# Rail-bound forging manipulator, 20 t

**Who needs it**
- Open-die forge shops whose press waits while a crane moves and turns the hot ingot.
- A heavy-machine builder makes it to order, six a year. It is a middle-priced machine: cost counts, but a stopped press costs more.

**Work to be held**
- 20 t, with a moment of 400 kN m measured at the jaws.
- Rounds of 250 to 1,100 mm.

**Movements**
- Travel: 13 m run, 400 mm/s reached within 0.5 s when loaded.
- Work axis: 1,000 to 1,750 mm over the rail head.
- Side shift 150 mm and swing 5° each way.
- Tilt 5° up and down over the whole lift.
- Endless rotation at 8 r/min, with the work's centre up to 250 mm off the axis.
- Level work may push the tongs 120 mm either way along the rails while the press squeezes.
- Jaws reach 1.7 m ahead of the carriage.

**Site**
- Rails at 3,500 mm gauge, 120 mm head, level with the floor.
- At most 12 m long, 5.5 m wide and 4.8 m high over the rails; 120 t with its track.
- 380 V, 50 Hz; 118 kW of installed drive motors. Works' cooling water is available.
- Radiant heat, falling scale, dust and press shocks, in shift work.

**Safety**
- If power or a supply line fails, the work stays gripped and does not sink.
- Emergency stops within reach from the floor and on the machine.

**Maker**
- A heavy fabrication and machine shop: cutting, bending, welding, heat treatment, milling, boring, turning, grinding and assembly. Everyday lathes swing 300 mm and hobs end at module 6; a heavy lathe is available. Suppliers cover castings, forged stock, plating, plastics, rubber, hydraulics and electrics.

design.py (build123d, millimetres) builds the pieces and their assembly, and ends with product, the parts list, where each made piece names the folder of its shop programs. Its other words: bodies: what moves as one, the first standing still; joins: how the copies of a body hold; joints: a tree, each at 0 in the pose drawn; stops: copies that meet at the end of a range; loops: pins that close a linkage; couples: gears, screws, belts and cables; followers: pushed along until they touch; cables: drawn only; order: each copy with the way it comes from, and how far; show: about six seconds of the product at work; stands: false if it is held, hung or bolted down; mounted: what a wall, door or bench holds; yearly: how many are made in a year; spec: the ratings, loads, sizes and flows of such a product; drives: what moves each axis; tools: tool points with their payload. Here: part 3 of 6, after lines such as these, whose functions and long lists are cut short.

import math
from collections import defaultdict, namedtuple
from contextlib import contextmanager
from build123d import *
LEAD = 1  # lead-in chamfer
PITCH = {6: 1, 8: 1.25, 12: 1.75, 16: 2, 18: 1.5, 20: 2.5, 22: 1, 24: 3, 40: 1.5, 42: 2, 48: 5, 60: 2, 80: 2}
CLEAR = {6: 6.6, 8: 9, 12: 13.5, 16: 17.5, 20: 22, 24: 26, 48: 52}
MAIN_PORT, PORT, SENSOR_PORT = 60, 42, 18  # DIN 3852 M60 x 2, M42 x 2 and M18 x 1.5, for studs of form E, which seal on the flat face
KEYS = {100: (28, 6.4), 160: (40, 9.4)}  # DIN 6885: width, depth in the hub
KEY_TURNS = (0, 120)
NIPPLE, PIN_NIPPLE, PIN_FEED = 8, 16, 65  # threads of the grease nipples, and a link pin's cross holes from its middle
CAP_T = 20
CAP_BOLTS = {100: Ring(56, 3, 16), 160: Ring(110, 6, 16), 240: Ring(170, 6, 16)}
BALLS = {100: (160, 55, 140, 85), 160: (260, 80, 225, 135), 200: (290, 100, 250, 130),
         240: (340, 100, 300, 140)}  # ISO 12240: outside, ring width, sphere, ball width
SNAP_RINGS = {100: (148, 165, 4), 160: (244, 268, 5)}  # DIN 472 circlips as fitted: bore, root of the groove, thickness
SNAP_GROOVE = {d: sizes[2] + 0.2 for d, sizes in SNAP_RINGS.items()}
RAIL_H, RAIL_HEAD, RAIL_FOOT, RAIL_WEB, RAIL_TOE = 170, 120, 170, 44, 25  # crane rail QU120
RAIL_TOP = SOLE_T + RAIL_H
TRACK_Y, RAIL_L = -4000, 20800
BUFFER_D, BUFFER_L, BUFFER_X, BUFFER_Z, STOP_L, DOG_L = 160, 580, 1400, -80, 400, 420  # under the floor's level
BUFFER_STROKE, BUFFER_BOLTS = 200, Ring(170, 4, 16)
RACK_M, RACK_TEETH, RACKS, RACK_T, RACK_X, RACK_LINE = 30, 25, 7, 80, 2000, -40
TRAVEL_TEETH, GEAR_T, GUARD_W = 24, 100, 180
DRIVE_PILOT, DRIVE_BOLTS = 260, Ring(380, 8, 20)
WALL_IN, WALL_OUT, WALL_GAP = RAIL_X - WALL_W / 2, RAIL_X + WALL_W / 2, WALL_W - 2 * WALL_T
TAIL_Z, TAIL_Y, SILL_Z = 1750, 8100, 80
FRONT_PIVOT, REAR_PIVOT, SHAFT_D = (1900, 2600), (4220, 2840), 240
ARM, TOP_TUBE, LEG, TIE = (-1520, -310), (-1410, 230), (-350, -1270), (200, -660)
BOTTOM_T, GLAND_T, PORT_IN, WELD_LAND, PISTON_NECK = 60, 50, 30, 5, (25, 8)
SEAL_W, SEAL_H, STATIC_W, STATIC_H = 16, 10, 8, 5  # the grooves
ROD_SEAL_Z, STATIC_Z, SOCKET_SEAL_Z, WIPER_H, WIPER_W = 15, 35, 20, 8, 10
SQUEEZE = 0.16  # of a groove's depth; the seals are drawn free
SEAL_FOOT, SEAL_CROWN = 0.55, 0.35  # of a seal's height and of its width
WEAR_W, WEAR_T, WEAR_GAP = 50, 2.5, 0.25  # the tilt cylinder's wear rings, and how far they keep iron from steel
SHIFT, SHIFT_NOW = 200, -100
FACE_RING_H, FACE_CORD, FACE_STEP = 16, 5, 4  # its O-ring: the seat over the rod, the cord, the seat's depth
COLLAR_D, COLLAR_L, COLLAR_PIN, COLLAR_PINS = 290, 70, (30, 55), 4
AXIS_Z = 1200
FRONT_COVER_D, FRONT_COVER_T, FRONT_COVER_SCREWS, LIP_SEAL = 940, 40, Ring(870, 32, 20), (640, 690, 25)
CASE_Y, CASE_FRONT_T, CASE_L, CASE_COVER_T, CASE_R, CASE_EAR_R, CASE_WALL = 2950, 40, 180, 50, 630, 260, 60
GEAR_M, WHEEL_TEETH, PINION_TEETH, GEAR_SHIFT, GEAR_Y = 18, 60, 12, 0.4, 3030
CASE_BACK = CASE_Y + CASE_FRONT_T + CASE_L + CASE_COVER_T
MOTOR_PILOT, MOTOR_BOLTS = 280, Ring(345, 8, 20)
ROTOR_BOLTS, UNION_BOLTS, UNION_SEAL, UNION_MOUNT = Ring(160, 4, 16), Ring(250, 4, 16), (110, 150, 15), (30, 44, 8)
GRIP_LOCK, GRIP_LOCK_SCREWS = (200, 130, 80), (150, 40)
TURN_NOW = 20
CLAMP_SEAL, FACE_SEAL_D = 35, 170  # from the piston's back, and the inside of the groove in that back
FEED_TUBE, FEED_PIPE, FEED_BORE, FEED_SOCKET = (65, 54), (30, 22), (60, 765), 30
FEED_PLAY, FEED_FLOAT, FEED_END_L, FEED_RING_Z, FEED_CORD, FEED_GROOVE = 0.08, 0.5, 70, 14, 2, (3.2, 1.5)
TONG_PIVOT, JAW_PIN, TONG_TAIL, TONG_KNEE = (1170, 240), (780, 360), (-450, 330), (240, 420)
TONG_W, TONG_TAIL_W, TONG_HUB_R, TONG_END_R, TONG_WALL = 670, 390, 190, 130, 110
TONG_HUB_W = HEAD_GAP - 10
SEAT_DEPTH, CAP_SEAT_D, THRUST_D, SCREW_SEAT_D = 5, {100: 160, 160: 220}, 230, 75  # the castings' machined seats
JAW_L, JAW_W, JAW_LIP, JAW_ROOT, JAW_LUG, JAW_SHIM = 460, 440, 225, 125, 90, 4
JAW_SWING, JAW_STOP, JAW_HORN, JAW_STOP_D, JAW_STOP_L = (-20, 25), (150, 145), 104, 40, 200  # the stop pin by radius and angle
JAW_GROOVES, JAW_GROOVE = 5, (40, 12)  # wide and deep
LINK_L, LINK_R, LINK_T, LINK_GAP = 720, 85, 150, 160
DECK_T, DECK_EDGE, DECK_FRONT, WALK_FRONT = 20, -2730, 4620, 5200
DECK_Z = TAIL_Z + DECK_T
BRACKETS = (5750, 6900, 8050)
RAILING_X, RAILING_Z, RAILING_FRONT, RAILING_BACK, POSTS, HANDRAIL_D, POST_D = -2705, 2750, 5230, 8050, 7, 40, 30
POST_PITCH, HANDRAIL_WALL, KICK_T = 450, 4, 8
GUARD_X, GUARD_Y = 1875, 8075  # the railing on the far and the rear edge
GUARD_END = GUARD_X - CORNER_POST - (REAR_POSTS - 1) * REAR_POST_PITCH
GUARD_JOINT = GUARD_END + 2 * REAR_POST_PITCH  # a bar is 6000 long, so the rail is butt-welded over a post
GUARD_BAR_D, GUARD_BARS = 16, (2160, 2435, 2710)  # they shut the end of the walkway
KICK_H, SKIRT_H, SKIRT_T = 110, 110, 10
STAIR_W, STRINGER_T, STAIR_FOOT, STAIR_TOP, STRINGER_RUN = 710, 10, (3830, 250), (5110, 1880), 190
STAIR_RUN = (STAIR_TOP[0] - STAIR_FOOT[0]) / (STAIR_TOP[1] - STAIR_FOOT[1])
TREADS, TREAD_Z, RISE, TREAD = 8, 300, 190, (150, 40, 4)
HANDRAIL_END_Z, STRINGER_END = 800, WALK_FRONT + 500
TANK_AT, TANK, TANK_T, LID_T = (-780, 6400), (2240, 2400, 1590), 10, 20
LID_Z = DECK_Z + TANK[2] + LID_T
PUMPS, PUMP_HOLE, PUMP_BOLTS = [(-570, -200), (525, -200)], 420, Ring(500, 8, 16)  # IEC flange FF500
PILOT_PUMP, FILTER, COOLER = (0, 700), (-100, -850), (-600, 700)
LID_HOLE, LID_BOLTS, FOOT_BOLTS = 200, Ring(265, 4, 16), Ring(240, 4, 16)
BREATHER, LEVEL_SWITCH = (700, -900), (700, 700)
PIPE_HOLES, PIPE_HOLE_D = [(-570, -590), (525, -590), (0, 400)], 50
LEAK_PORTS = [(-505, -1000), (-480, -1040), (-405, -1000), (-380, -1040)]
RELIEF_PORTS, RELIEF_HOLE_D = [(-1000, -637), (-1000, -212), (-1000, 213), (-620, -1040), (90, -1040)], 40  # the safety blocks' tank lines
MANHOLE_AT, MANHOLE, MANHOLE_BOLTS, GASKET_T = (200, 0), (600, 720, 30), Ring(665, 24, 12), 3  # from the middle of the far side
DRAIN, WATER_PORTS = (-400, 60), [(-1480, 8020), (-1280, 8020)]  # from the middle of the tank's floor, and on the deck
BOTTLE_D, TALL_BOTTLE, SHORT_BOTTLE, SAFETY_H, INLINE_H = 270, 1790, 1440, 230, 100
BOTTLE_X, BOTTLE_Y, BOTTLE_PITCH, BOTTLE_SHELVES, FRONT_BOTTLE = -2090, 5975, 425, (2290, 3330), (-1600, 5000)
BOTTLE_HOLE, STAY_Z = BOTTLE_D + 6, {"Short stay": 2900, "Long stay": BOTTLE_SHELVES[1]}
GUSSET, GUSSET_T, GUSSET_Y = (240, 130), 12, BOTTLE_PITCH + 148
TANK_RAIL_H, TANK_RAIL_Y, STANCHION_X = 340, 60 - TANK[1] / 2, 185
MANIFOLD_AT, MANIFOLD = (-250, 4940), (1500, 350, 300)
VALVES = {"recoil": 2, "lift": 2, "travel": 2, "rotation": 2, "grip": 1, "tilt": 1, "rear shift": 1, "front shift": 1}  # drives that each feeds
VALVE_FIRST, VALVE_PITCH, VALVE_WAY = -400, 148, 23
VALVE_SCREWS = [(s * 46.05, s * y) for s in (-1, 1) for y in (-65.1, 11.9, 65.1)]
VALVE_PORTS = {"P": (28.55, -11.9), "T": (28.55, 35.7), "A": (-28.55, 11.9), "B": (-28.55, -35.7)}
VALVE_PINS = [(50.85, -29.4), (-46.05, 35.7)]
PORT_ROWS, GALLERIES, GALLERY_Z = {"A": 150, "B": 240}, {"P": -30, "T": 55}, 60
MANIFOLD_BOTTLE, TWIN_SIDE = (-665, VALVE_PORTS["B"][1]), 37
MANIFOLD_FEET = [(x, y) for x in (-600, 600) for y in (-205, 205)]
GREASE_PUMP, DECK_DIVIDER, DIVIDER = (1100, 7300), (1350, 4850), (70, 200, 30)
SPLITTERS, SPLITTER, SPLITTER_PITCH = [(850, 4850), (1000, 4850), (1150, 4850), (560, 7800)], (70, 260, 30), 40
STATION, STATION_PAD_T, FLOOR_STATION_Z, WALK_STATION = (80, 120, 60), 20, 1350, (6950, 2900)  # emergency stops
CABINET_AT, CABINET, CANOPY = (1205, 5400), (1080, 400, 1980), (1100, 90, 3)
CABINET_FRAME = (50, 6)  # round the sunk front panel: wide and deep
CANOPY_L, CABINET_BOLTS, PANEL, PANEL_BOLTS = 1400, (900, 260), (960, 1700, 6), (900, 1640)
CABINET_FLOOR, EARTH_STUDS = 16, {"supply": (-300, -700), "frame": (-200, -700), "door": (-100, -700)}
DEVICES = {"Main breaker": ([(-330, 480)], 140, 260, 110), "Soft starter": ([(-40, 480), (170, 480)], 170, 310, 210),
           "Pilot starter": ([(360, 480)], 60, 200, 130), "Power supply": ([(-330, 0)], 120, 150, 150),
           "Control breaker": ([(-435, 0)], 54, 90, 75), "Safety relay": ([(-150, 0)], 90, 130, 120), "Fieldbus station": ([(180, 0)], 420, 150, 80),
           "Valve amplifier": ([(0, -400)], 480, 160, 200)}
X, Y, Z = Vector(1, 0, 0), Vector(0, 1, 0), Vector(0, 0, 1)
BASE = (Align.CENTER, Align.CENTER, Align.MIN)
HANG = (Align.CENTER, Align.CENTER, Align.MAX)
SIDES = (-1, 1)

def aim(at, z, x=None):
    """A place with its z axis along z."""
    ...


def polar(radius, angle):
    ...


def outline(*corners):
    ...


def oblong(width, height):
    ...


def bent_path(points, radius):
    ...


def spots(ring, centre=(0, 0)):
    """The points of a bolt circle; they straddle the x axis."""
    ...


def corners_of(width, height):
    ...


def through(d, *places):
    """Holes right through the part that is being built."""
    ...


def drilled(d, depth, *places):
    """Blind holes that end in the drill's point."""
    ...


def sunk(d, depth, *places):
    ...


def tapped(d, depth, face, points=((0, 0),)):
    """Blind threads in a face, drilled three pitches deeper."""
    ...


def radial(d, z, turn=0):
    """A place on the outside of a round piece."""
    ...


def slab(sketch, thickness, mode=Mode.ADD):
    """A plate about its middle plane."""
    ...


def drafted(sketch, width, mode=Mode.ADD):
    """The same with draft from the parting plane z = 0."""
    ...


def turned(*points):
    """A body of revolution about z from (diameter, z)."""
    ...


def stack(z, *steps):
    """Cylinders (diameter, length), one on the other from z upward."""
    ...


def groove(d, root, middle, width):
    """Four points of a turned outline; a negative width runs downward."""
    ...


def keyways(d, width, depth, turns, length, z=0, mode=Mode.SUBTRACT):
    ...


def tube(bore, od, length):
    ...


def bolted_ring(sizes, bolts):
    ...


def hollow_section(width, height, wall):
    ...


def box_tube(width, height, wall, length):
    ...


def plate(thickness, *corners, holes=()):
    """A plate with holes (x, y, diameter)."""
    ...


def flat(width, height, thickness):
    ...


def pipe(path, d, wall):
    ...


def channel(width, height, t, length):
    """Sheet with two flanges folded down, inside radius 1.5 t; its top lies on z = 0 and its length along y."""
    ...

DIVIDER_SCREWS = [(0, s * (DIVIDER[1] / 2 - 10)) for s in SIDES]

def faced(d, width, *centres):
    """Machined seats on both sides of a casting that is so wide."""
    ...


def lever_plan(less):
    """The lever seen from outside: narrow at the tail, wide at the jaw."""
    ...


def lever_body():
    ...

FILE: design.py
def lever_cores():
    """The hollow that ends in the link's fork, and the jaw's fork."""
    with BuildPart() as hollow:
        drafted(outline((-700, 600), (-700, 0), (-260, 0), (0, 0, -TONG_HUB_R + 20), (220, 250, 50), (220, 400, 50), (-270, 385), (-270, 600)), 290)
        extrude(lever_plan(TONG_WALL), 800, both=True, mode=Mode.INTERSECT)
    with BuildPart() as fork:
        drafted(outline((390, 80), (1050, 80), (1050, 680), (480, 680), (480, 450), (390, 440)), TONG_W - 2 * TONG_WALL)
    return [hollow.part, fork.part]


LEVER_SEATS = [(THRUST_D + 10, TONG_HUB_W, (0, 0)), (CAP_SEAT_D[100], TONG_W, JAW_PIN), (CAP_SEAT_D[100], TONG_TAIL_W, TONG_TAIL)]


def make_tong_lever():
    with BuildPart() as part:
        add(lever_body())
        add(lever_cores(), mode=Mode.SUBTRACT)
        through(180, (0, 0))
        through(100, JAW_PIN, TONG_TAIL)
        through(JAW_STOP_D, Vector(JAW_PIN) + polar(*JAW_STOP))
        for seat in LEVER_SEATS:
            faced(*seat)
    return part.part


def jaw_body():
    end = JAW_L / 2 - 20
    with BuildPart() as part:
        drafted(outline((-end, 15 - JAW_LIP, 20), (end, 15 - JAW_LIP, 20), (end, -70, 20), (0, 0, 110), (-end, -70, 20)), JAW_W)
        drafted(Rot(0, 0, JAW_HORN) * outline((0, 0, 25), (JAW_STOP[0], 0, 25)), JAW_W)  # the horn that meets the stop pin
    return part.part


def jaw_cores():
    """The V, whose grooves leave teeth that bite into the hot ingot, and the pocket between the two lugs."""
    lip, (wide, deep) = JAW_W / 2 - 15, JAW_GROOVE
    flanks = Plane.YZ * outline((-JAW_ROOT, 0), (JAW_ROOT - 2 * JAW_LIP, 2 * lip), (-500, 0), (JAW_ROOT - 2 * JAW_LIP, -2 * lip))
    with BuildPart() as vee:
        extrude(flanks, JAW_L, both=True)
        for k in range(JAW_GROOVES):
            extrude(Pos((2 * k + 1 - JAW_GROOVES) * wide, deep) * flanks, wide / 2, both=True)
        drafted(oblong(JAW_L + 160, 2 * JAW_LIP + 200), 2 * lip, Mode.INTERSECT)
    with BuildPart() as pocket:
        drafted(outline((-160, -55), (160, -55), (160, 220), (-160, 220)), JAW_W - 2 * JAW_LUG)
    return [vee.part, pocket.part]


def make_jaw():
    with BuildPart() as part:
        add(jaw_body())
        add(jaw_cores(), mode=Mode.SUBTRACT)
        through(100, (0, 0))
    return part.part


def make_jaw_shim():
    """Chosen to suit the cast fork"""
    return tube(100.5, 180, JAW_SHIM)


def make_tong_link():
    return plate(LINK_T, (0, 0, LINK_R), (LINK_L, 0, LINK_R + 15), holes=[(0, 0, 116), (LINK_L, 0, 116)])


# ---------------------------------------------------------------- deck, stair and railing

STAIR_UP = Vector(0, STAIR_RUN, 1).normalized()
STAIR_OUT = X.cross(STAIR_UP)
STRUT_L = Vector(0, RAILING_FRONT - STAIR_TOP[0], RAILING_Z - STAIR_TOP[1]).dot(STAIR_OUT) - HANDRAIL_D / 2
SAFETY_BLOCKS = [(BOTTLE_X, BOTTLE_Y + k * BOTTLE_PITCH) for k in (-1, 0, 1)] + [FRONT_BOTTLE]
SPLITTER_SCREWS = [(0, s * (SPLITTER[1] / 2 - 10)) for s in SIDES]


def make_deck():
    with BuildPart() as part:
        slab(outline((20 - WALL_OUT, DECK_FRONT), (WALL_OUT - 20, DECK_FRONT), (WALL_OUT - 20, TAIL_Y), (DECK_EDGE, TAIL_Y),
                     (DECK_EDGE, WALK_FRONT), (-WALL_OUT - 30, WALK_FRONT), (20 - WALL_OUT, WALK_FRONT - 50)), DECK_T)
        through(16, *[p for foot in (*SAFETY_BLOCKS, GREASE_PUMP) for p in spots(FOOT_BOLTS, foot)])
        through(16, *[Vector(CABINET_AT) + Vector(p) for p in corners_of(*CABINET_BOLTS)])
        through(16, *[Vector(MANIFOLD_AT) + Vector(p) for p in MANIFOLD_FEET])
        through(PORT, *WATER_PORTS)
        through(6, *[Vector(at) + Vector(p) for at in SPLITTERS for p in SPLITTER_SCREWS], *[Vector(DECK_DIVIDER) + Vector(p) for p in DIVIDER_SCREWS])
    return part.part


def make_deck_bracket():
    reach = -DECK_EDGE - WALL_OUT - 40
    return plate(20, (0, 0), (-reach, 0), (-reach, -580), (0, -580), holes=[(140 - reach, -215, 130)])


def make_stringer():
    (y, z), post = STAIR_FOOT, RAILING_BACK - (POSTS - 1) * POST_PITCH - POST_D / 2
    return plate(STRINGER_T, (y, z), (y + STRINGER_RUN, z), (WALK_FRONT - 30, TAIL_Z - 50), (STRINGER_END, TAIL_Z - 10), (STRINGER_END, TAIL_Z),
                 (WALK_FRONT, TAIL_Z), (WALK_FRONT, DECK_Z), (post, DECK_Z), (post, STAIR_TOP[1]), STAIR_TOP)


def make_tread():
    return channel(*TREAD, STAIR_W)


def make_stair_stay():
    return flat(-WALL_OUT - RAILING_X - STAIR_W - 1.5 * STRINGER_T, 100, 20)


def handrail_path():
    end = (RAILING_FRONT - (RAILING_Z - HANDRAIL_END_Z) * STAIR_RUN, HANDRAIL_END_Z)
    return bent_path([(RAILING_BACK + HANDRAIL_D / 2, RAILING_Z), (RAILING_FRONT, RAILING_Z), end], 110)


def guard_rail_path():
    return bent_path([(GUARD_X, RAILING_FRONT), (GUARD_X, GUARD_Y), (GUARD_JOINT, GUARD_Y)], 110)


def square_rail(path):
    with BuildPart() as part:
        sweep(Plane(path @ 0, x_dir=Z, z_dir=path % 0) * hollow_section(HANDRAIL_D, HANDRAIL_D, HANDRAIL_WALL), path)
    return part.part


def make_handrail():
    return square_rail(handrail_path())


def make_guard_rail():
    return square_rail(guard_rail_path())


def make_guard_rail_end():
    return box_tube(HANDRAIL_D, HANDRAIL_D, HANDRAIL_WALL, GUARD_JOINT - GUARD_END + HANDRAIL_D / 2)


def make_railing_post():
    return box_tube(POST_D, POST_D, HANDRAIL_WALL, RAILING_Z - HANDRAIL_D / 2 - DECK_Z)


def make_stair_strut():
    with BuildPart() as part:
        Box(POST_D, POST_D, STRUT_L, align=BASE)
    return part.part


KICK_L = RAILING_BACK - RAILING_FRONT + POST_D
REAR_KICK_L = GUARD_X - RAILING_X + POST_D
SKIRT_Y = STRINGER_END, BRACKETS[-1] + 10
STATION_SCREWS = [(0, s * (STATION[1] / 2 - 10)) for s in SIDES]


def make_kick_plate():
    return flat(KICK_L, KICK_H, KICK_T)


def make_rear_kick_plate():
    return flat(REAR_KICK_L, KICK_H, KICK_T)


def make_guard_bar():
    with BuildPart() as part:
        Cylinder(GUARD_BAR_D / 2, GUARD_END - RAILING_X, align=BASE)
    return part.part


def make_side_skirt():
    return flat(SKIRT_Y[1] - SKIRT_Y[0], SKIRT_H, SKIRT_T)


def make_front_skirt():
    return flat(STAIR_W - 20, SKIRT_H, SKIRT_T)


def make_station_pad():
    with BuildPart() as part:
        Box(STATION[0] + 40, STATION[1] + 40, STATION_PAD_T, align=BASE)
        through(6, *STATION_SCREWS)
    return part.part


# ---------------------------------------------------------------- tank, manifold and cabinet

def make_tank_floor():
    return flat(TANK[0], TANK[1], TANK_T)


def make_tank_end():
    height = TANK[2] - TANK_T
    with BuildPart() as part:
        Box(TANK[0], height, TANK_T)
        through(25, (DRAIN[0], DRAIN[1] - height / 2))
    return part.part


def make_tank_side():
    return flat(TANK[1] - 2 * TANK_T, TANK[2] - TANK_T, TANK_T)


def make_manhole_side():
    with BuildPart() as part:
        add(make_tank_side())
        through(MANHOLE[0], MANHOLE_AT)
    return part.part


def make_manhole_ring():
    with BuildPart() as part:
        add(tube(*MANHOLE))
        through(MANHOLE_BOLTS.thread, *spots(MANHOLE_BOLTS))
    return part.part


def make_manhole_cover():
    with BuildPart() as part:
        Cylinder(MANHOLE[1] / 2, TANK_T, align=BASE)
        through(CLEAR[MANHOLE_BOLTS.thread], *spots(MANHOLE_BOLTS))
    return part.part


def make_tank_baffle():
    """A weir between the return and the suction zone"""
    return flat(TANK[0] - 2 * TANK_T, 800, TANK_T)


def make_tank_lid():
    with BuildPart() as part:
        Box(TANK[0] + 20, TANK[1] + 20, LID_T)
        through(PUMP_HOLE, *PUMPS)
        through(LID_HOLE, PILOT_PUMP, FILTER)
        through(PORT, BREATHER, LEVEL_SWITCH)
        through(PIPE_HOLE_D, *PIPE_HOLES)
        through(SENSOR_PORT, *LEAK_PORTS, *RELIEF_PORTS)
        through(16, *[p for at in PUMPS for p in spots(PUMP_BOLTS, at)], *[p for at in (PILOT_PUMP, FILTER) for p in spots(LID_BOLTS, at)])
        through(16, *spots(FOOT_BOLTS, COOLER))
    return part.part


def tank_rail_path():
    half = TANK[0] / 2 - 150
    return bent_path([(half, 0), (half, TANK_RAIL_H), (-half, TANK_RAIL_H), (-half, 0)], 110)


def make_tank_rail():
    return pipe(tank_rail_path(), HANDRAIL_D, HANDRAIL_WALL)


def make_tank_stanchion():
    with BuildPart() as part:
        Cylinder(POST_D / 2, TANK_RAIL_H - HANDRAIL_D / 2, align=BASE)
    return part.part

def make_shelf_gusset():
    reach, height = GUSSET
    return plate(GUSSET_T, (0, 0), (-reach, 0), (-reach, -30), (0, -height))


def make_bottle_shelf():
    back, r = TANK_AT[0] - TANK[0] / 2 - BOTTLE_X, BOTTLE_D / 2 + 30
    return plate(20, (back, -BOTTLE_PITCH - r), (back, BOTTLE_PITCH + r), (0, BOTTLE_PITCH, r), (0, -BOTTLE_PITCH, r),
                 holes=[(0, k * BOTTLE_PITCH, BOTTLE_HOLE) for k in (-1, 0, 1)] + [(0, s * BOTTLE_PITCH / 2, RELIEF_HOLE_D) for s in SIDES])


def bottle_stay(y):
    back, r = TANK_AT[1] - TANK[1] / 2 - y, BOTTLE_D / 2 + 30
    return plate(20, (r + 20, back), (-r - 20, back), (0, 0, r), holes=[(0, 0, BOTTLE_HOLE)])


def make_short_stay():
    return bottle_stay(FRONT_BOTTLE[1])


def make_long_stay():
    return bottle_stay(MANIFOLD_AT[1] + MANIFOLD_BOTTLE[1])


def valve_x(name):
    return VALVE_FIRST + list(VALVES).index(name) * VALVE_PITCH


def work_port(name, way):
    """Port A or B of a valve in the manifold's front."""
    return aim((valve_x(name) + VALVE_PORTS[way][0], -MANIFOLD[1] / 2, PORT_ROWS[way]), -Y)


GALLERY_ENDS = [aim((s * MANIFOLD[0] / 2, y, GALLERY_Z), X * s, Z) for y in GALLERIES.values() for s in SIDES]
GAUGE_PORT, PILOT_PORT = (aim((x, -MANIFOLD[1] / 2, GALLERY_Z), -Y) for x in (MANIFOLD[0] / 2 - 45, MANIFOLD_BOTTLE[0] + 150))
RECOIL_PORTS = {way: aim((-MANIFOLD[0] / 2, VALVE_PORTS[way][1], z), -X) for way, z in PORT_ROWS.items()}
LIFT_SPRING_PORT = aim((valve_x("lift") + VALVE_PORTS["A"][0], MANIFOLD[1] / 2, PORT_ROWS["A"]), Y, -X)


def make_manifold():
    """Pressure and return galleries run from end to end, under the work ports.
    Both recoil lines and the lift's bottom line branch off behind their valves, to the accumulators that spring the tongs."""
    length, depth, height = MANIFOLD
    core, ports = PORT - PITCH[PORT], [work_port(name, way) for name in VALVES for way in PORT_ROWS]
    with BuildPart() as part:
        Box(length, depth, height, align=BASE)
        through(MAIN_PORT - PITCH[MAIN_PORT], *GALLERY_ENDS[::2])
        sunk(MAIN_PORT, 26, *GALLERY_ENDS)
        drilled(core, depth / 2 + GALLERIES["P"], PILOT_PORT)
        drilled(core, height - PORT_ROWS["B"] + 25, (*MANIFOLD_BOTTLE, height))
        drilled(core, 35, *RECOIL_PORTS.values())
        drilled(30, length / 2 + valve_x("recoil") + VALVE_PORTS["A"][0], *RECOIL_PORTS.values())
        through(core, LIFT_SPRING_PORT)
        sunk(PORT, 26, (*MANIFOLD_BOTTLE, height), *RECOIL_PORTS.values(), LIFT_SPRING_PORT)
        drilled(7.5, 8, *[(valve_x(name) + x, y, height) for name in VALVES for x, y in VALVE_PINS])
        drilled(SENSOR_PORT - PITCH[SENSOR_PORT], depth / 2 + GALLERIES["P"], GAUGE_PORT)
        sunk(SENSOR_PORT, 20, GAUGE_PORT)
        for way, (x, y) in VALVE_PORTS.items():
            drilled(VALVE_WAY, height - PORT_ROWS.get(way, GALLERY_Z), *[(valve_x(name) + x, y, height) for name in VALVES])
            if way in PORT_ROWS:
                drilled(core, depth / 2 + y + 12, *[work_port(name, way) for name in VALVES])
        sunk(PORT, 26, PILOT_PORT, *ports)
        tapped(12, 26, Pos(0, 0, height), [(valve_x(name) + x, y) for name in VALVES for x, y in VALVE_SCREWS])
    return part.part


def make_manifold_foot():
    return plate(20, (-40, -30), (40, -30), (40, 28), (-40, 28), holes=[(0, 0, CLEAR[16])])


def device_screws(name):
    places, _, height, _ = DEVICES[name]
    return [(x, z + s * (height / 2 + 10)) for x, z in places for s in SIDES]


def make_mounting_plate():
    with BuildPart() as part:
        Box(*PANEL, align=BASE)
        through(CLEAR[12], *corners_of(*PANEL_BOLTS), *EARTH_STUDS.values())
        through(6, *[p for name in DEVICES for p in device_screws(name)])
    return part.part


CANOPY_BACK = (CANOPY_L - CABINET[1]) / 2


def make_canopy():
    with BuildPart() as part:
        add(channel(*CANOPY, CANOPY_L))
        through(CLEAR[12], *[(x, y - CANOPY_BACK) for x, y in corners_of(*CABINET_BOLTS)])
    return part.part


# ---------------------------------------------------------------- bought parts

HEX_HEADS = {12: (18, 7.5), 16: (24, 10), 20: (30, 12.5), 24: (36, 15)}
SOCKET_HEADS = {6: (10, 5), 12: (18, 10), 16: (24, 14), 20: (30, 17), 24: (36, 19), 48: (72, 36)}


def hexagon(flats, z, height, mode=Mode.ADD):
    extrude(Pos(0, 0, z) * outline(*[tuple(polar(flats / math.sqrt(3), a))[:2] for a in range(0, 360, 60)]), height, mode=mode)


def make_bolt(d, length):
    flats, height = HEX_HEADS[d]
    with BuildPart() as part:
        Cylinder(d / 2, length, align=HANG)
        hexagon(flats, 0, height)
    return part.part


def make_screw(d, length):
    head, key = SOCKET_HEADS[d]
    with BuildPart() as part:
        stack(-length, (d, length), (head, d))
        hexagon(key, d * 0.45, d, Mode.SUBTRACT)
    return part.part


def make_set_screw(d, length):
    with BuildPart() as part:
        Cylinder(d / 2, length, align=HANG)
        chamfer(part.edges().sort_by(Axis.Z)[0], d / 20)
        hexagon(d / 2, -d, d, Mode.SUBTRACT)
    return part.part


def make_earth_nut():
    with BuildPart() as part:
        hexagon(18, 0, 10.8)
        through(12, (0, 0))
    return part.part


NIPPLE_H, GREASE_FITTING_L, GREASE_ELBOW_END = 14, 24, aim((30, 0, 20), X)


def make_nipple(d):
    with BuildPart() as part:
        stack(-d * 0.75, (d, d * 0.75), (d - 1.5, NIPPLE_H))
        hexagon(d + 1, 0, 5)
    return part.part


def make_grease_fitting():
    with BuildPart() as part:
        stack(-6, (NIPPLE, 6), (12, GREASE_FITTING_L))
        hexagon(14, 0, 6)
        through(4, (0, 0))
    return part.part


def make_grease_elbow():
    with BuildPart() as part:
        stack(-12, (PIN_NIPPLE, 12), (20, 32))
        hexagon(22, 0, 8)
        nozzles(12, 25, GREASE_ELBOW_END)
        sunk(5, 35, aim((0, 0, -12), -Z))
        sunk(4, GREASE_ELBOW_END.position.X, GREASE_ELBOW_END)
    return part.part


def make_port_plug(nipple=False):
    with BuildPart() as part:
        stack(-16, (PORT, 16), (50, 5))
        hexagon(30, 5, 8)
        if nipple:
            stack(13, (10, 5), (16, 4))
    return part.part


def make_dowel(d, length):
    with BuildPart() as part:
        Cylinder(d / 2, length, align=BASE)
        chamfer(part.edges().filter_by(GeomType.CIRCLE), LEAD)
    return part.part


def make_collar_pin():
    """Its thread takes a puller."""
    with BuildPart() as part:
        add(make_dowel(*COLLAR_PIN))
        sunk(12, 16, aim((0, 0, 0), -Z))
    return part.part


def make_seal(root, lip, width):
    """A T-seal: its foot is held between the groove's walls; the narrow crown leaves it room to swell when squeezed."""
    foot, flank = root + SEAL_FOOT * (lip - root), (1 - SEAL_CROWN) * width / 2
    with BuildPart() as part:
        turned((root, 0), (foot, 0), (foot, flank), (lip, flank), (lip, width - flank), (foot, width - flank), (foot, width), (root, width))
    return part.part


def make_lip_seal():
    return tube(*LIP_SEAL)


def make_wiper(rod, height):
    """Its steel case is pressed in below z = 0; its lip stands out, and scrapes the rod."""
    with BuildPart() as part:
        turned((rod + 4, -WIPER_W), (rod + 2 * height, -WIPER_W), (rod + 2 * height, 0), (rod + height, 0), (rod, 4), (rod - 2 * SQUEEZE * height, 4), (rod + 4, -4))
    return part.part


def make_feed_ring(od):
    with BuildPart() as part:
        Torus(od / 2 - FEED_GROOVE[1] + FEED_CORD / 2, FEED_CORD / 2)
    return part.part


def face_ring_bore(shift):
    return shift.rod + 2 * (FACE_RING_H - FACE_CORD)


def make_face_ring(shift):
    with BuildPart() as part:
        Torus((face_ring_bore(shift) + FACE_CORD) / 2, FACE_CORD / 2)
    return part.part


def make_wear_ring(bore):
    """Slit, so that it springs into its groove and lets oil pass."""
    with BuildPart() as part:
        Cylinder(bore / 2 + WEAR_T, WEAR_W)
        through(bore, (0, 0))
        Box(bore, bore / 20, WEAR_W, align=(Align.MAX, Align.CENTER, Align.CENTER), mode=Mode.SUBTRACT)
    return part.part


def make_manhole_gasket():
    return bolted_ring((*MANHOLE[:2], GASKET_T), MANHOLE_BOLTS)


def make_clamp_face_seal():
    flank, height, outside = (1 - SEAL_CROWN) * STATIC_W, (1 + SQUEEZE) * STATIC_H, FACE_SEAL_D + 2 * STATIC_W
    with BuildPart() as part:
        add(tube(FACE_SEAL_D, outside, SEAL_FOOT * height))
        add(tube(FACE_SEAL_D + flank, outside - flank, height))
    return part.part


def make_stop_pin():
    return tube(25, JAW_STOP_D + 0.08, JAW_STOP_L)


def make_ball(d):
    _, _, sphere, width = BALLS[d]
    with BuildPart() as part:
        Sphere(sphere / 2 - 0.05)
        Box(sphere, sphere, width, mode=Mode.INTERSECT)
        through(d, (0, 0))
    return part.part


def make_ball_seat(d):
    od, width, sphere, _ = BALLS[d]
    with BuildPart() as part:
        Cylinder(od / 2, width)
        Sphere(sphere / 2, mode=Mode.SUBTRACT)
    return part.part


def race(bore, od, width, play):
    """Where a roller bearing's two rings meet; the rollers count to the inner one."""
    low, high = bore + (od - bore) * 0.3 + play, bore + (od - bore) * 0.75 + play
    return [(low, 0), (low, width / 8 - play / 2), (high, width / 8 - play / 2), (high, width * 7 / 8 + play / 2), (low, width * 7 / 8 + play / 2), (low, width)]


def make_inner_ring(bore, od, width, edge=LEAD):
    with BuildPart() as part:
        turned((bore + 2 * edge, width), (bore, width - edge), (bore, edge), (bore + 2 * edge, 0), *race(bore, od, width, 0))
    return part.part


def make_outer_ring(bore, od, width, greased=False):
    """greased: with the groove and the three holes of design W33."""
    with BuildPart() as part:
        turned((od, 0), *groove(od, od - 6, width / 2, 22) * greased, (od, width), *race(bore, od, width, 0.2)[::-1])
        if greased:
            sunk(12, od / 4, *[radial(od, width / 2, turn) for turn in (30, 150, 270)])
    return part.part


def make_rail():
    half = [(RAIL_FOOT / 2, -RAIL_H), (RAIL_FOOT / 2, RAIL_TOE - RAIL_H), (55, RAIL_TOE - RAIL_H), (RAIL_WEB / 2, -125), (RAIL_WEB / 2, -55),
            (RAIL_HEAD / 2, -40), (RAIL_HEAD / 2 - 8, -8, 8)]
    with BuildPart() as part:
        extrude(outline(*half, *[(-p[0], *p[1:]) for p in half[::-1]]), RAIL_L)
    return part.part


def make_rail_clip():
    return plate(100, (0, 0), (55, 0), (55, 25), (25, 45), (-25, 45), (-25, RAIL_TOE), (0, RAIL_TOE))


BUFFER_RAM_D, BUFFER_PAD = 80, 30


def make_buffer():
    length = BUFFER_L - BUFFER_STROKE - BUFFER_PAD
    with BuildPart() as part:
        Box(BUFFER_D, BUFFER_D, 20, align=BASE)
        stack(20, (115, length - 20))
        through(CLEAR[16], *spots(BUFFER_BOLTS))
        sunk(BUFFER_RAM_D, length - 40, (0, 0, length))
    return part.part


def make_buffer_ram():
    start = BUFFER_STROKE + 50
    with BuildPart() as part:
        stack(start, (BUFFER_RAM_D, BUFFER_L - BUFFER_PAD - start), (110, BUFFER_PAD))
        fillet(part.edges().sort_by(Axis.Z)[-1], 10)
    return part.part


def motor_ports(z):
    """The two oil ports, the encoder's seat and the case drain on a radial-piston motor whose crankcase starts at z."""
    return [aim((x, y, z + 330), Z) for x, y in ((-70, 0), (70, 0), (0, 0), (0, 80))]


def piston_motor(z):
    """Crankcase, five cylinder heads and distributor."""
    stack(z, (300, 240), (230, 90))
    for k in range(5):
        with Locations(Rot(0, 0, 90 + 72 * k) * aim((100, 0, z + 130), X)):
            stack(0, (170, 130), (190, 30))
    *oil, encoder, drain = motor_ports(z)
    sunk(PORT, 26, *oil)
    sunk(SENSOR_PORT, 20, encoder, drain)


TRAVEL_MOTOR_Z, TURN_MOTOR_Z = 420, 110
TRAVEL_NOSE, TURN_NOSE = RACK_X - GEAR_T / 2 - WALL_IN, CASE_BACK - GEAR_Y - GEAR_T


def make_travel_motor():
    with BuildPart() as part:
        stack(10 - TRAVEL_NOSE, (DRIVE_PILOT - 0.1, TRAVEL_NOSE - 10), (440, 30), (330, 260), (280, TRAVEL_MOTOR_Z - 290))
        through(CLEAR[20], *spots(DRIVE_BOLTS))
        piston_motor(TRAVEL_MOTOR_Z)
        sunk(190.1, 300, aim((0, 0, -TRAVEL_NOSE), -Z))
    return part.part


def make_turn_motor():
    with BuildPart() as part:
        stack(-CASE_COVER_T, (MOTOR_PILOT - 0.1, CASE_COVER_T), (395, 30), (280, TURN_MOTOR_Z - 30))
        through(CLEAR[20], *spots(MOTOR_BOLTS))
        piston_motor(TURN_MOTOR_Z)
        sunk(130.1, 300, aim((0, 0, -TURN_NOSE), -Z))
    return part.part


def make_motor_shaft(d):
    """The keyed output; the pinion stands on z = 0."""
    with BuildPart() as part:
        stack(-300, (d + 30, 300), (d - 0.02, GEAR_T))
        keyways(d, *KEYS[d], KEY_TURNS, GEAR_T - 10, GEAR_T / 2, Mode.ADD)
        sunk(16, 26, *[p + Z * GEAR_T for p in spots(CAP_BOLTS[d])])
    return part.part


UNION_L = 300
LOCK_PORTS = [aim((x, s * GRIP_LOCK[1] / 2, GRIP_LOCK[2] / 2), Y * s) for x, s in ((-45, 1), (45, 1), (0, -1))]  # A, B and the accumulator


def make_union_rotor():
    with BuildPart() as part:
        stack(0, (200, 20), (UNION_SEAL[0], TURN_NOSE + 220))
        through(CLEAR[16], *spots(ROTOR_BOLTS))
        sunk(FEED_TUBE[0], FEED_SOCKET, aim((0, 0, 0), -Z))
        sunk(FEED_PIPE[0], 2 * FEED_SOCKET, aim((0, 0, 0), -Z))
    return part.part


def make_union_housing():
    """Runs on the rotor's own bearings; four rubber mounts only keep it from turning."""
    with BuildPart() as part:
        stack(0, (300, 20), (200, UNION_L - 20))
        through(UNION_MOUNT[0], *spots(UNION_BOLTS))
        sunk(UNION_SEAL[0] + 0.1, 241 - UNION_MOUNT[2], aim((0, 0, 0), -Z))
        sunk(12, 24, *[(*p, UNION_L) for p in corners_of(*GRIP_LOCK_SCREWS)])
    return part.part


def make_union_mount():
    """One from each side of the flange."""
    waist, collar, thick = UNION_MOUNT
    with BuildPart() as part:
        stack(0, (waist, 10), (collar, thick))
        through(CLEAR[16], (0, 0))
    return part.part


def make_circlip(d):
    with BuildPart() as part:
        add(tube(*SNAP_RINGS[d]))
        Box(d, 0.3 * d, SNAP_RINGS[d][2], align=(Align.MIN, Align.CENTER, Align.MIN), mode=Mode.SUBTRACT)
    return part.part


def make_grip_lock():
    with BuildPart() as part:
        Box(*GRIP_LOCK, align=BASE)
        through(CLEAR[12], *corners_of(*GRIP_LOCK_SCREWS))
        sunk(PORT, 26, *LOCK_PORTS)
        sunk(SENSOR_PORT, 20, (0, 0, GRIP_LOCK[2]))
    return part.part


def make_grip_accumulator():
    with BuildPart() as part:
        stack(40, (170, 220))
        fillet(part.edges().filter_by(GeomType.CIRCLE), 60)
        stack(-20, (PORT, 20), (55, 45), (30, 235))
    return part.part


FITTING_L, TWIN_L, SENSOR_L, BURST_L, SHUT_OFF_L = 60, 100, 50, 90, 140
ELBOW_END, SOLENOID_SOCKET = aim((45, 0, 45), X), aim((-130, 0, 65), -X)


def fitting(stud, flats):
    with BuildPart() as part:
        stack(-20, (stud, 20), (44, FITTING_L))
        hexagon(flats, 0, 22)
        through(25, (0, 0))
    return part.part


def make_hose_fitting():
    return fitting(PORT, 50)


def make_gallery_fitting():
    return fitting(MAIN_PORT, 65)


def make_leak_fitting():
    with BuildPart() as part:
        stack(-14, (SENSOR_PORT, 14), (22, FITTING_L))
        hexagon(24, 0, 12)
        through(11, (0, 0))
    return part.part


def make_elbow_fitting():
    with BuildPart() as part:
        stack(-20, (PORT, 20))
        hexagon(50, 0, 22)
        with Locations((0, 0, ELBOW_END.position.Z)):
            Box(46, 46, 46)
        nozzles(44, 30, ELBOW_END)
        sunk(25, 80, aim((0, 0, -20), -Z))
        sunk(24, ELBOW_END.position.X, ELBOW_END)
    return part.part


def make_burst_valve():
    """Screws straight into the cylinder, and shuts when its hose fails."""
    with BuildPart() as part:
        stack(-20, (PORT, 20), (44, BURST_L))
        hexagon(55, 0, 55)
        through(25, (0, 0))
    return part.part


def make_isolating_valve():
    with BuildPart() as part:
        stack(-20, (PORT, 20), (44, SHUT_OFF_L))
        hexagon(50, 0, 22)
        with Locations((0, 0, SOLENOID_SOCKET.position.Z)):
            Box(70, 70, 80)
        nozzles(45, 100, SOLENOID_SOCKET)
        through(25, (0, 0))
    return part.part


def make_twin_fitting():
    """A stud, and on its swivel nut a branch for two hoses."""
    with BuildPart() as part:
        stack(-20, (PORT, 20), (44, 30))
        hexagon(50, 0, 22)
        with Locations((0, 0, 50)):
            Box(2 * TWIN_SIDE + 46, 46, 44)
        for s in SIDES:
            with Locations((s * TWIN_SIDE, 0)):
                stack(70, (44, TWIN_L - 70))
        sunk(25, TWIN_L - 50, *[(s * TWIN_SIDE, 0, TWIN_L) for s in SIDES])
        sunk(25, 70, aim((0, 0, -20), -Z))
        with Locations((0, 0, 50)):
            Box(2 * TWIN_SIDE + 28, 28, 24, mode=Mode.SUBTRACT)
    return part.part


def make_pipe_grommet():
    with BuildPart() as part:
        stack(-LID_T, (PIPE_HOLE_D + 1, LID_T), (PIPE_HOLE_D + 20, 8))
        through(36, (0, 0))
    return part.part


def make_drain_valve():
    with BuildPart() as part:
        stack(0, (115, 16), (60, 70), (40, 20))
        with Locations((0, 35, 50)):
            Box(110, 20, 20)
    return part.part


def make_plug():
    with BuildPart() as part:
        stack(-14, (SENSOR_PORT, 14), (24, 5))
        hexagon(8, -3, 8, Mode.SUBTRACT)
    return part.part


def make_sensor(d, wall=0):
    """A screw-in sensor with a keyed M12 socket on top; its stem reaches through a wall that is so thick."""
    with BuildPart() as part:
        stack(-14, (SENSOR_PORT, 14), (20, 10), (d, SENSOR_L - 22), (14, 12))
        hexagon(24, 0, 10)
        if wall:
            stack(1 - wall, (15, wall))
    return part.part


SENSOR_SIDE = aim((30, 0, 24), X)


def make_bottom_sensor():
    """A stroke sensor with its socket at the side."""
    with BuildPart() as part:
        stack(1 - BOTTOM_T, (15, BOTTOM_T - 15), (SENSOR_PORT, 14), (20, 10), (36, 28))
        hexagon(24, 0, 10)
        nozzles(14, 20, SENSOR_SIDE)
    return part.part


def make_level_plug():
    with BuildPart() as part:
        stack(-14, (SENSOR_PORT, 14))
        hexagon(24, 0, 8)
        sunk(14, 3, (0, 0, 8))
    return part.part


def make_limit_switch():
    with BuildPart() as part:
        stack(-55, (SENSOR_PORT, 55 + SENSOR_L))
        hexagon(24, 0, 5)
    return part.part


def make_accumulator(height):
    with BuildPart() as part:
        with Locations((0, 0, 120)):
            Cylinder(BOTTLE_D / 2, height - 170, align=BASE)
        fillet(part.edges().filter_by(GeomType.CIRCLE), 95)
        stack(-20, (PORT, 20), (70, 130), (50, height - 130))
    return part.part


def footed():
    """The round foot of a unit that stands on four bolts."""
    stack(0, (FOOT_BOLTS.pcd + 50, 20))
    through(CLEAR[16], *spots(FOOT_BOLTS))


SAFETY_PORTS = [aim((0, s * 65, 110), Y * s) for s in SIDES]
SAFETY_TANK_PORT = aim((0, 65, 190), Y)
INLINE_TANK_PORT, INLINE_SOLENOID = aim((0, 55, INLINE_H / 2), Y), aim((150, 0, INLINE_H / 2), X)


def make_safety_block():
    with BuildPart() as part:
        footed()
        Box(130, 130, SAFETY_H, align=BASE)
        with Locations(aim((-65, 0, 170), -X)):
            stack(0, (60, 80))
        sunk(PORT, 26, (0, 0, SAFETY_H), *SAFETY_PORTS)
        sunk(SENSOR_PORT, 20, SAFETY_TANK_PORT)
    return part.part


def make_inline_safety_block():
    with BuildPart() as part:
        stack(-20, (PORT, 20))
        Box(110, 110, INLINE_H, align=BASE)
        with Locations(aim((0, -55, INLINE_H / 2), -Y)):
            stack(0, (60, 80))
        nozzles(45, 100, INLINE_SOLENOID)
        sunk(PORT, 26, (0, 0, INLINE_H))
        sunk(SENSOR_PORT, 20, INLINE_TANK_PORT)
    return part.part


PUMP_OUTLET, PILOT_OUTLET, GREASE_OUTLET = aim((0, -180, -480), -Y), aim((0, -90, -250), -Y), aim((0, -110, 70), -Y)
MOTOR_GLAND, PILOT_GLAND, GREASE_SOCKET = aim((140, 280, 260), X), aim((200, 0, 200), X), aim((-110, 0, 150), -X)
FILTER_INLETS = [aim((s * 140, 0, 90), X * s) for s in SIDES]
COOLER_NOZZLES = [aim((120, s * 280, 190), X) for s in SIDES]
WATER_NOZZLES = [aim((s * 50, 440, 190), Y) for s in SIDES]


def nozzles(d, length, *places):
    """Where a hose or cable leaves a bought unit."""
    with Locations(*places):
        Cylinder(d / 2, length, align=HANG)


def make_pump():
    """Bell housing, pump and suction pipe, hanging in the tank."""
    with BuildPart() as part:
        stack(-1350, (140, 150), (76, 550), (260, 350), (400, 300), (550, 20))
        nozzles(50, 70, PUMP_OUTLET)
        through(CLEAR[16], *spots(PUMP_BOLTS))
    return part.part


def make_pump_motor():
    with BuildPart() as part:
        stack(0, (550, 20), (400, 510), (530, 260))
        fillet(part.edges().sort_by(Axis.Z)[-1], 20)
        with Locations((0, 0, 110)), PolarLocations(215, 24):
            Box(50, 10, 420, align=BASE)
        with Locations((0, 280, 200)):
            Box(220, 170, 200, align=BASE)
        nozzles(50, 40, MOTOR_GLAND)
        sunk(CLEAR[16], 20, *[p + Z * 20 for p in spots(PUMP_BOLTS)])
    return part.part


def make_pilot_pump():
    with BuildPart() as part:
        stack(-1300, (35, 950), (130, 200), (190, 150), (310, 20), (200, 70), (260, 330), (275, 110))
        with Locations((130, 0, 150)):
            Box(100, 120, 130, align=BASE)
        nozzles(32, 40, PILOT_OUTLET, PILOT_GLAND)
        sunk(CLEAR[16], 20, *[p + Z * 20 for p in spots(LID_BOLTS)])
    return part.part


def make_return_filter():
    with BuildPart() as part:
        stack(-900, (90, 300), (190, 600), (310, 20), (210, 150), (170, 30))
        nozzles(50, 50, *FILTER_INLETS)
        through(CLEAR[16], *spots(LID_BOLTS))
    return part.part


def make_oil_cooler():
    with BuildPart() as part:
        footed()
        Box(120, 120, 120, align=BASE)
        with Locations(aim((0, -400, 190), Y)):
            stack(0, (200, 60), (165, 680), (200, 60))
        nozzles(50, 60, *COOLER_NOZZLES, *WATER_NOZZLES)
    return part.part


def make_tank_fitting(d, height, probe):
    with BuildPart() as part:
        stack(-20 - probe, (20, probe), (PORT, 20), (55, 20), (d, height))
    return part.part


def make_grease_pump():
    with BuildPart() as part:
        footed()
        stack(20, (170, 200), (260, 420), (275, 25))
        nozzles(24, 40, GREASE_OUTLET, GREASE_SOCKET)
    return part.part


DIVIDER_INLET = Pos(0, 1.5 * SPLITTER_PITCH, DIVIDER[2] + 20)
DIVIDER_OUTLETS = [Pos(s * 18, (k - 1.5) * SPLITTER_PITCH, DIVIDER[2] + 20) for k in range(3) for s in SIDES]


def make_grease_divider():
    with BuildPart() as part:
        Box(*DIVIDER, align=BASE)
        nozzles(20, 20, DIVIDER_INLET, *DIVIDER_OUTLETS)
        through(CLEAR[6], *DIVIDER_SCREWS)
    return part.part


VALVE_H = 270


def make_valve():
    """Main stage, and pilot stage with two solenoids and a socket on top."""
    with BuildPart() as part:
        Box(118, 160, 40, align=BASE)
        with Locations((0, 0, 10)):
            Box(70, 310, 130, align=BASE)
        Box(60, 100, VALVE_H - 20, align=BASE)
        stack(VALVE_H - 20, (24, 20))
        with Locations(aim((0, -125, 190), Y)):
            stack(0, (50, 250))
        through(CLEAR[12], *VALVE_SCREWS)
    return part.part


PANEL_FACE = aim((0, 30 - CABINET[1] / 2, CABINET[2] / 2), Y, -X)
STOP_BUTTON = aim((CABINET[0] / 2, 100, 1200), X)
CABINET_INLET = aim((CABINET[0] / 2, 50, 400), X)
CABINET_GLANDS = [aim((-CABINET[0] / 2, y, z), -X) for y, z in ((-130, 1855), (-130, 1795), (60, 1820), (120, 400), (120, 650), (60, 720))]


def make_cabinet():
    """Open at the back."""
    (width, depth, height), (frame, deep) = CABINET, CABINET_FRAME
    with BuildPart() as part:
        Box(width, depth, height, align=BASE)
        with Locations((0, 2, CABINET_FLOOR)):
            Box(width - 4, depth, height - CABINET_FLOOR - 20, align=BASE, mode=Mode.SUBTRACT)
        with Locations(aim((0, -depth / 2, height / 2), Y)):
            Box(width - 2 * frame + 4, height - 2 * frame + 4, deep + 2, align=BASE)
            Box(width - 2 * frame, height - 2 * frame, deep, align=BASE, mode=Mode.SUBTRACT)
        with Locations(PANEL_FACE), Locations(*corners_of(*PANEL_BOLTS)):
            Cylinder(15, 29 - deep, align=HANG)
        sunk(12, 20, *[PANEL_FACE * Pos(*p) for p in corners_of(*PANEL_BOLTS)], *[(*p, height) for p in corners_of(*CABINET_BOLTS)])
        sunk(CLEAR[16], CABINET_FLOOR, *[(*p, CABINET_FLOOR) for p in corners_of(*CABINET_BOLTS)])
        sunk(22, 2, STOP_BUTTON)
        sunk(80, 2, CABINET_INLET)
        sunk(40, 2, *CABINET_GLANDS)
    return part.part


def make_cabinet_door():
    with BuildPart() as part:
        Box(CABINET[0], CABINET[2] - 10, 20, align=BASE)
        Box(CABINET[0] - 4, CABINET[2] - 14, 18, align=BASE, mode=Mode.SUBTRACT)
        with Locations((CABINET[0] / 2 - 70, 0, 20)):
            Box(30, 160, 25, align=BASE)
    return part.part


def make_device(name):
    _, width, height, depth = DEVICES[name]
    with BuildPart() as part:
        Box(width, height + 40, 5, align=BASE)
        Box(width, height, depth * 0.7, align=BASE)
        Box(width, height * 0.6, depth, align=BASE)
        through(CLEAR[6], *[(0, s * (height / 2 + 10)) for s in SIDES])
    return part.part


def make_stop_button():
    with BuildPart() as part:
        stack(-45, (20, 30), (22, 15), (60, 4), (28, 16), (40, 14))
    return part.part


STATION_SOCKET = aim((STATION[0] / 2 + 15, 0, STATION[2] / 2), X)


def make_stop_station():
    width, height, depth = STATION
    with BuildPart() as part:
        Box(width, height, 5, align=BASE)
        Box(width, width, depth, align=BASE)
        stack(depth, (28, 16), (60, 14))
        nozzles(14, 15, STATION_SOCKET)
        through(CLEAR[6], *STATION_SCREWS)
    return part.part


def make_supply_socket():
    with BuildPart() as part:
        stack(-40, (80, 40), (130, 12), (100, 100))
    return part.part


def make_cable_gland():
    with BuildPart() as part:
        stack(-12, (40, 12), (42, 30))
        hexagon(46, 0, 8)
        through(30, (0, 0))
    return part.part


def lock_nut(d):
    with BuildPart() as part:
        hexagon(d + 10, 0, 8)
        through(d, (0, 0))
    return part.part


def make_button_nut():
    return lock_nut(22)


def make_gland_nut():
    return lock_nut(40)


def make_socket_nut():
    return lock_nut(80)


SPLITTER_SOCKETS = [Pos(s * 18, (k - 2) * SPLITTER_PITCH, SPLITTER[2] + 15) for k in range(4) for s in SIDES]
SPLITTER_TRUNK = Pos(0, 2 * SPLITTER_PITCH, SPLITTER[2] + 15)


def make_splitter_box():
    """Eight keyed M12 sockets, and an M23 for the trunk."""
    with BuildPart() as part:
        Box(*SPLITTER, align=BASE)
        nozzles(14, 15, *SPLITTER_SOCKETS)
        nozzles(26, 15, SPLITTER_TRUNK)
        through(CLEAR[6], *SPLITTER_SCREWS)
    return part.part


# ---------------------------------------------------------------- where each copy stands, and how it gets there

PLACES, BODIES, JOINS, STEPS = defaultdict(list), defaultdict(list), [], [[]]
JOINTS, LOOPS, STOPS, COUPLES, FOLLOWERS, SOCKETS = [], [], [], [], [], {}
ROLLING = {}  # degrees that each wheel turns for a millimetre of travel
HAND = {-1: "near", 1: "far"}
CENTRAL_GREASE = ("front lever", "rear lever", "near hanger", "far hanger", "guide link", "tilt rod", "near recoil rod")  # bodies whose joints the pump feeds

FRAME = Pos(0, 0, RAIL_TOP)
FRONT_LEVER, REAR_LEVER = FRAME * Pos(0, *FRONT_PIVOT), FRAME * Pos(0, *REAR_PIVOT)
SLIDE = FRONT_LEVER * Pos(SHIFT_NOW, *ARM)
CARRIER = FRAME * Pos(SHIFT_NOW, 0, AXIS_Z)
SPINDLE = CARRIER * Rot(0, -TURN_NOW, 0)
HEAD = SPINDLE * aim((0, 0, 0), -X, -Y)
LID = FRAME * Pos(*TANK_AT, LID_Z)
TANK_MIDDLE = LID * Pos(0, 0, -LID_T - (TANK[2] - TANK_T) / 2)
MANHOLE_SEAT = TANK_MIDDLE * aim((TANK[0] / 2, *MANHOLE_AT), X)
VALVE_STAND = FRAME * Pos(*MANIFOLD_AT, DECK_Z)
SWITCHGEAR = FRAME * Pos(*CABINET_AT, DECK_Z)
# Emergency stops: at both rear corners for the floor, and on the walkway
STATIONS = [FRAME * aim((DECK_EDGE + 130, BRACKETS[-1] + 10, FLOOR_STATION_Z), Y), FRAME * aim((WALL_OUT, TAIL_Y - 250, FLOOR_STATION_Z), X),
            FRAME * aim((TANK_AT[0] - TANK[0] / 2, *WALK_STATION), -X)]


def side(x, y=0, z=0, s=1):
    return aim((x, y, z), X * s)


def ahead(y, x=0, z=0):
    return aim((x, y, z), -Y)


def astern(y, x=0, z=0):
    return aim((x, y, z), Y)


def facing(s, z=0):
    """At z along the axis on side s, looking outward."""
    return aim((0, 0, s * z), Z * s)


def point(at, *offset):
    return list((at * Pos(*offset or (0, 0, 0))).position)


def toward(at, local=Z):
    return (at * Pos(local)).position - at.position


def place(piece, body, at, **joins):
    PLACES[piece].append(at)
    name = f"{piece}-{len(PLACES[piece])}"
    BODIES[body].append(name)
    JOINS.extend([name, other, how] for how, others in joins.items() for other in ([others] if isinstance(others, str) else others))
    return name


def step(names, way, travel, then=()):
    """then: further moves on the way out, where the straight way is barred."""
    moves = {"path": [list(way * travel), *map(list, then)]} if then else {"from": list(way), "travel": travel}
    STEPS[-1].append({"put": names} | (moves if STEPS[-1] else {}))


def fit(piece, body, at, way=None, travel=300, then=(), **joins):
    """One copy; it comes along its own z axis unless a way is given."""
    name = place(piece, body, at, **joins)
    step([name], way or toward(at), travel, then)
    return name


def screw(piece, body, seat, points, aside=0, then=(), free=5):
    """aside: they stand under an overhang, and come in radially from so far, with their tips so free of the seat."""
    names, travel = [place(piece, body, seat * Pos(*p)) for p in points], int(piece.rpartition("x")[2]) + free
    if not aside:
        return step(names, toward(seat), travel, then)
    for name, p in zip(names, points):
        step([name], toward(seat), travel, [toward(seat, p.normalized()) * aside])


@contextmanager
def group(name, way, travel, then=(), **more):
    """What is built aside and goes in as one."""
    STEPS.append([])
    yield
    steps = STEPS.pop()
    step(["@" + name], way, travel, then)
    STEPS[-1][-1:] = [{"group": name, "steps": steps}, STEPS[-1][-1] | more]


def joint(name, kind, on, moves, at, local=Z, **more):
    JOINTS.append({"name": name, "type": kind, "on": on, "moves": moves, "at": point(at), "axis": list(toward(at, local)), **more})


def loop(first, second, at, **more):
    LOOPS.append({"between": [first, second], "at": point(at), "axis": list(toward(at)), **more})


def capped(d, body, at, then=(), dodge=()):
    """dodge: a move that only the bolts need, before the others."""
    fit({100: "Small cap", 160: "Large cap", 240: "Shaft cap"}[d], body, at, travel=5 if dodge else 25, then=then)
    screw("Bolt M16x40", body, at * Pos(0, 0, CAP_T), spots(CAP_BOLTS[d]), then=[*dodge, *then])


def pinned(piece, d, grip, body, middle, then=(), nipple=None):
    """The pin goes in from +z, and its cap is bolted on from -z."""
    fit(piece, body, middle * facing(1, grip / 2), travel=grip + 30, then=then)
    capped(d, body, middle * facing(-1, grip / 2), then)
    if nipple:
        fit(nipple, body, middle * facing(1, grip / 2 + CAP_T), travel=20)


def grease_points(body, at, nipples, by_hand=False):
    for seat in (at * nipple for nipple in nipples):
        if by_hand or body not in CENTRAL_GREASE:
            fit("Grease nipple", body, seat, travel=20)
        else:
            fit("Grease fitting", body, seat, travel=20)
            number = 1 + sum(name.startswith(f"{body} grease") for name in SOCKETS)
            SOCKETS[f"{body} grease {number}"] = body, seat * Pos(0, 0, GREASE_FITTING_L)


def ball_joint(d, eye, eye_body, pin_body, at, nipple, thrust=False):
    """thrust: pads and cups take the place of the spacers, and the ball floats on its pin."""
    ring = lambda s: fit(f"Circlip {d}", eye_body, at * facing(s, (BALLS[d][1] + SNAP_GROOVE[d] - SNAP_RINGS[d][2]) / 2), travel=50, snap=eye)
    ring(-1)
    step([place(f"Ball seat {d}", eye_body, at, press=eye), place(f"Ball {d}", pin_body, at)], toward(at), 2 * d)
    ring(1)
    for s in SIDES:
        if thrust:
            fit("Thrust pad", eye_body, at * facing(s), travel=50, press=eye)
            fit("Tilt spacer", pin_body, at * facing(s), travel=60)
        else:
            fit({100: "Small spacer", 160: "Large spacer"}[d], pin_body, at * facing(s, BALLS[d][3] / 2), travel=50)
    grease_points(eye_body, nipple, [Pos()])

def port(name, body, at, piece="Hose fitting", then=()):
    """A fitting or sensor at which a hose or cable ends."""
    fit(piece, body, at, travel=80, then=then)
    ends = {"Elbow fitting": ELBOW_END, "Burst valve": Pos(0, 0, BURST_L), "Isolating valve": Pos(0, 0, SHUT_OFF_L), "Grease elbow": GREASE_ELBOW_END,
            "Bottom sensor": SENSOR_SIDE}
    SOCKETS[name] = body, at * ends.get(piece, Pos(0, 0, FITTING_L if "fitting" in piece else SENSOR_L))


def fit_divider(name, body, at):
    fit("Grease divider", body, at, travel=100)
    screw("Screw M6x40", body, at * Pos(0, 0, DIVIDER[2]), DIVIDER_SCREWS)
    SOCKETS.update({f"{name} divider {k}": (body, at * seat) for k, seat in enumerate([DIVIDER_INLET, *DIVIDER_OUTLETS])})
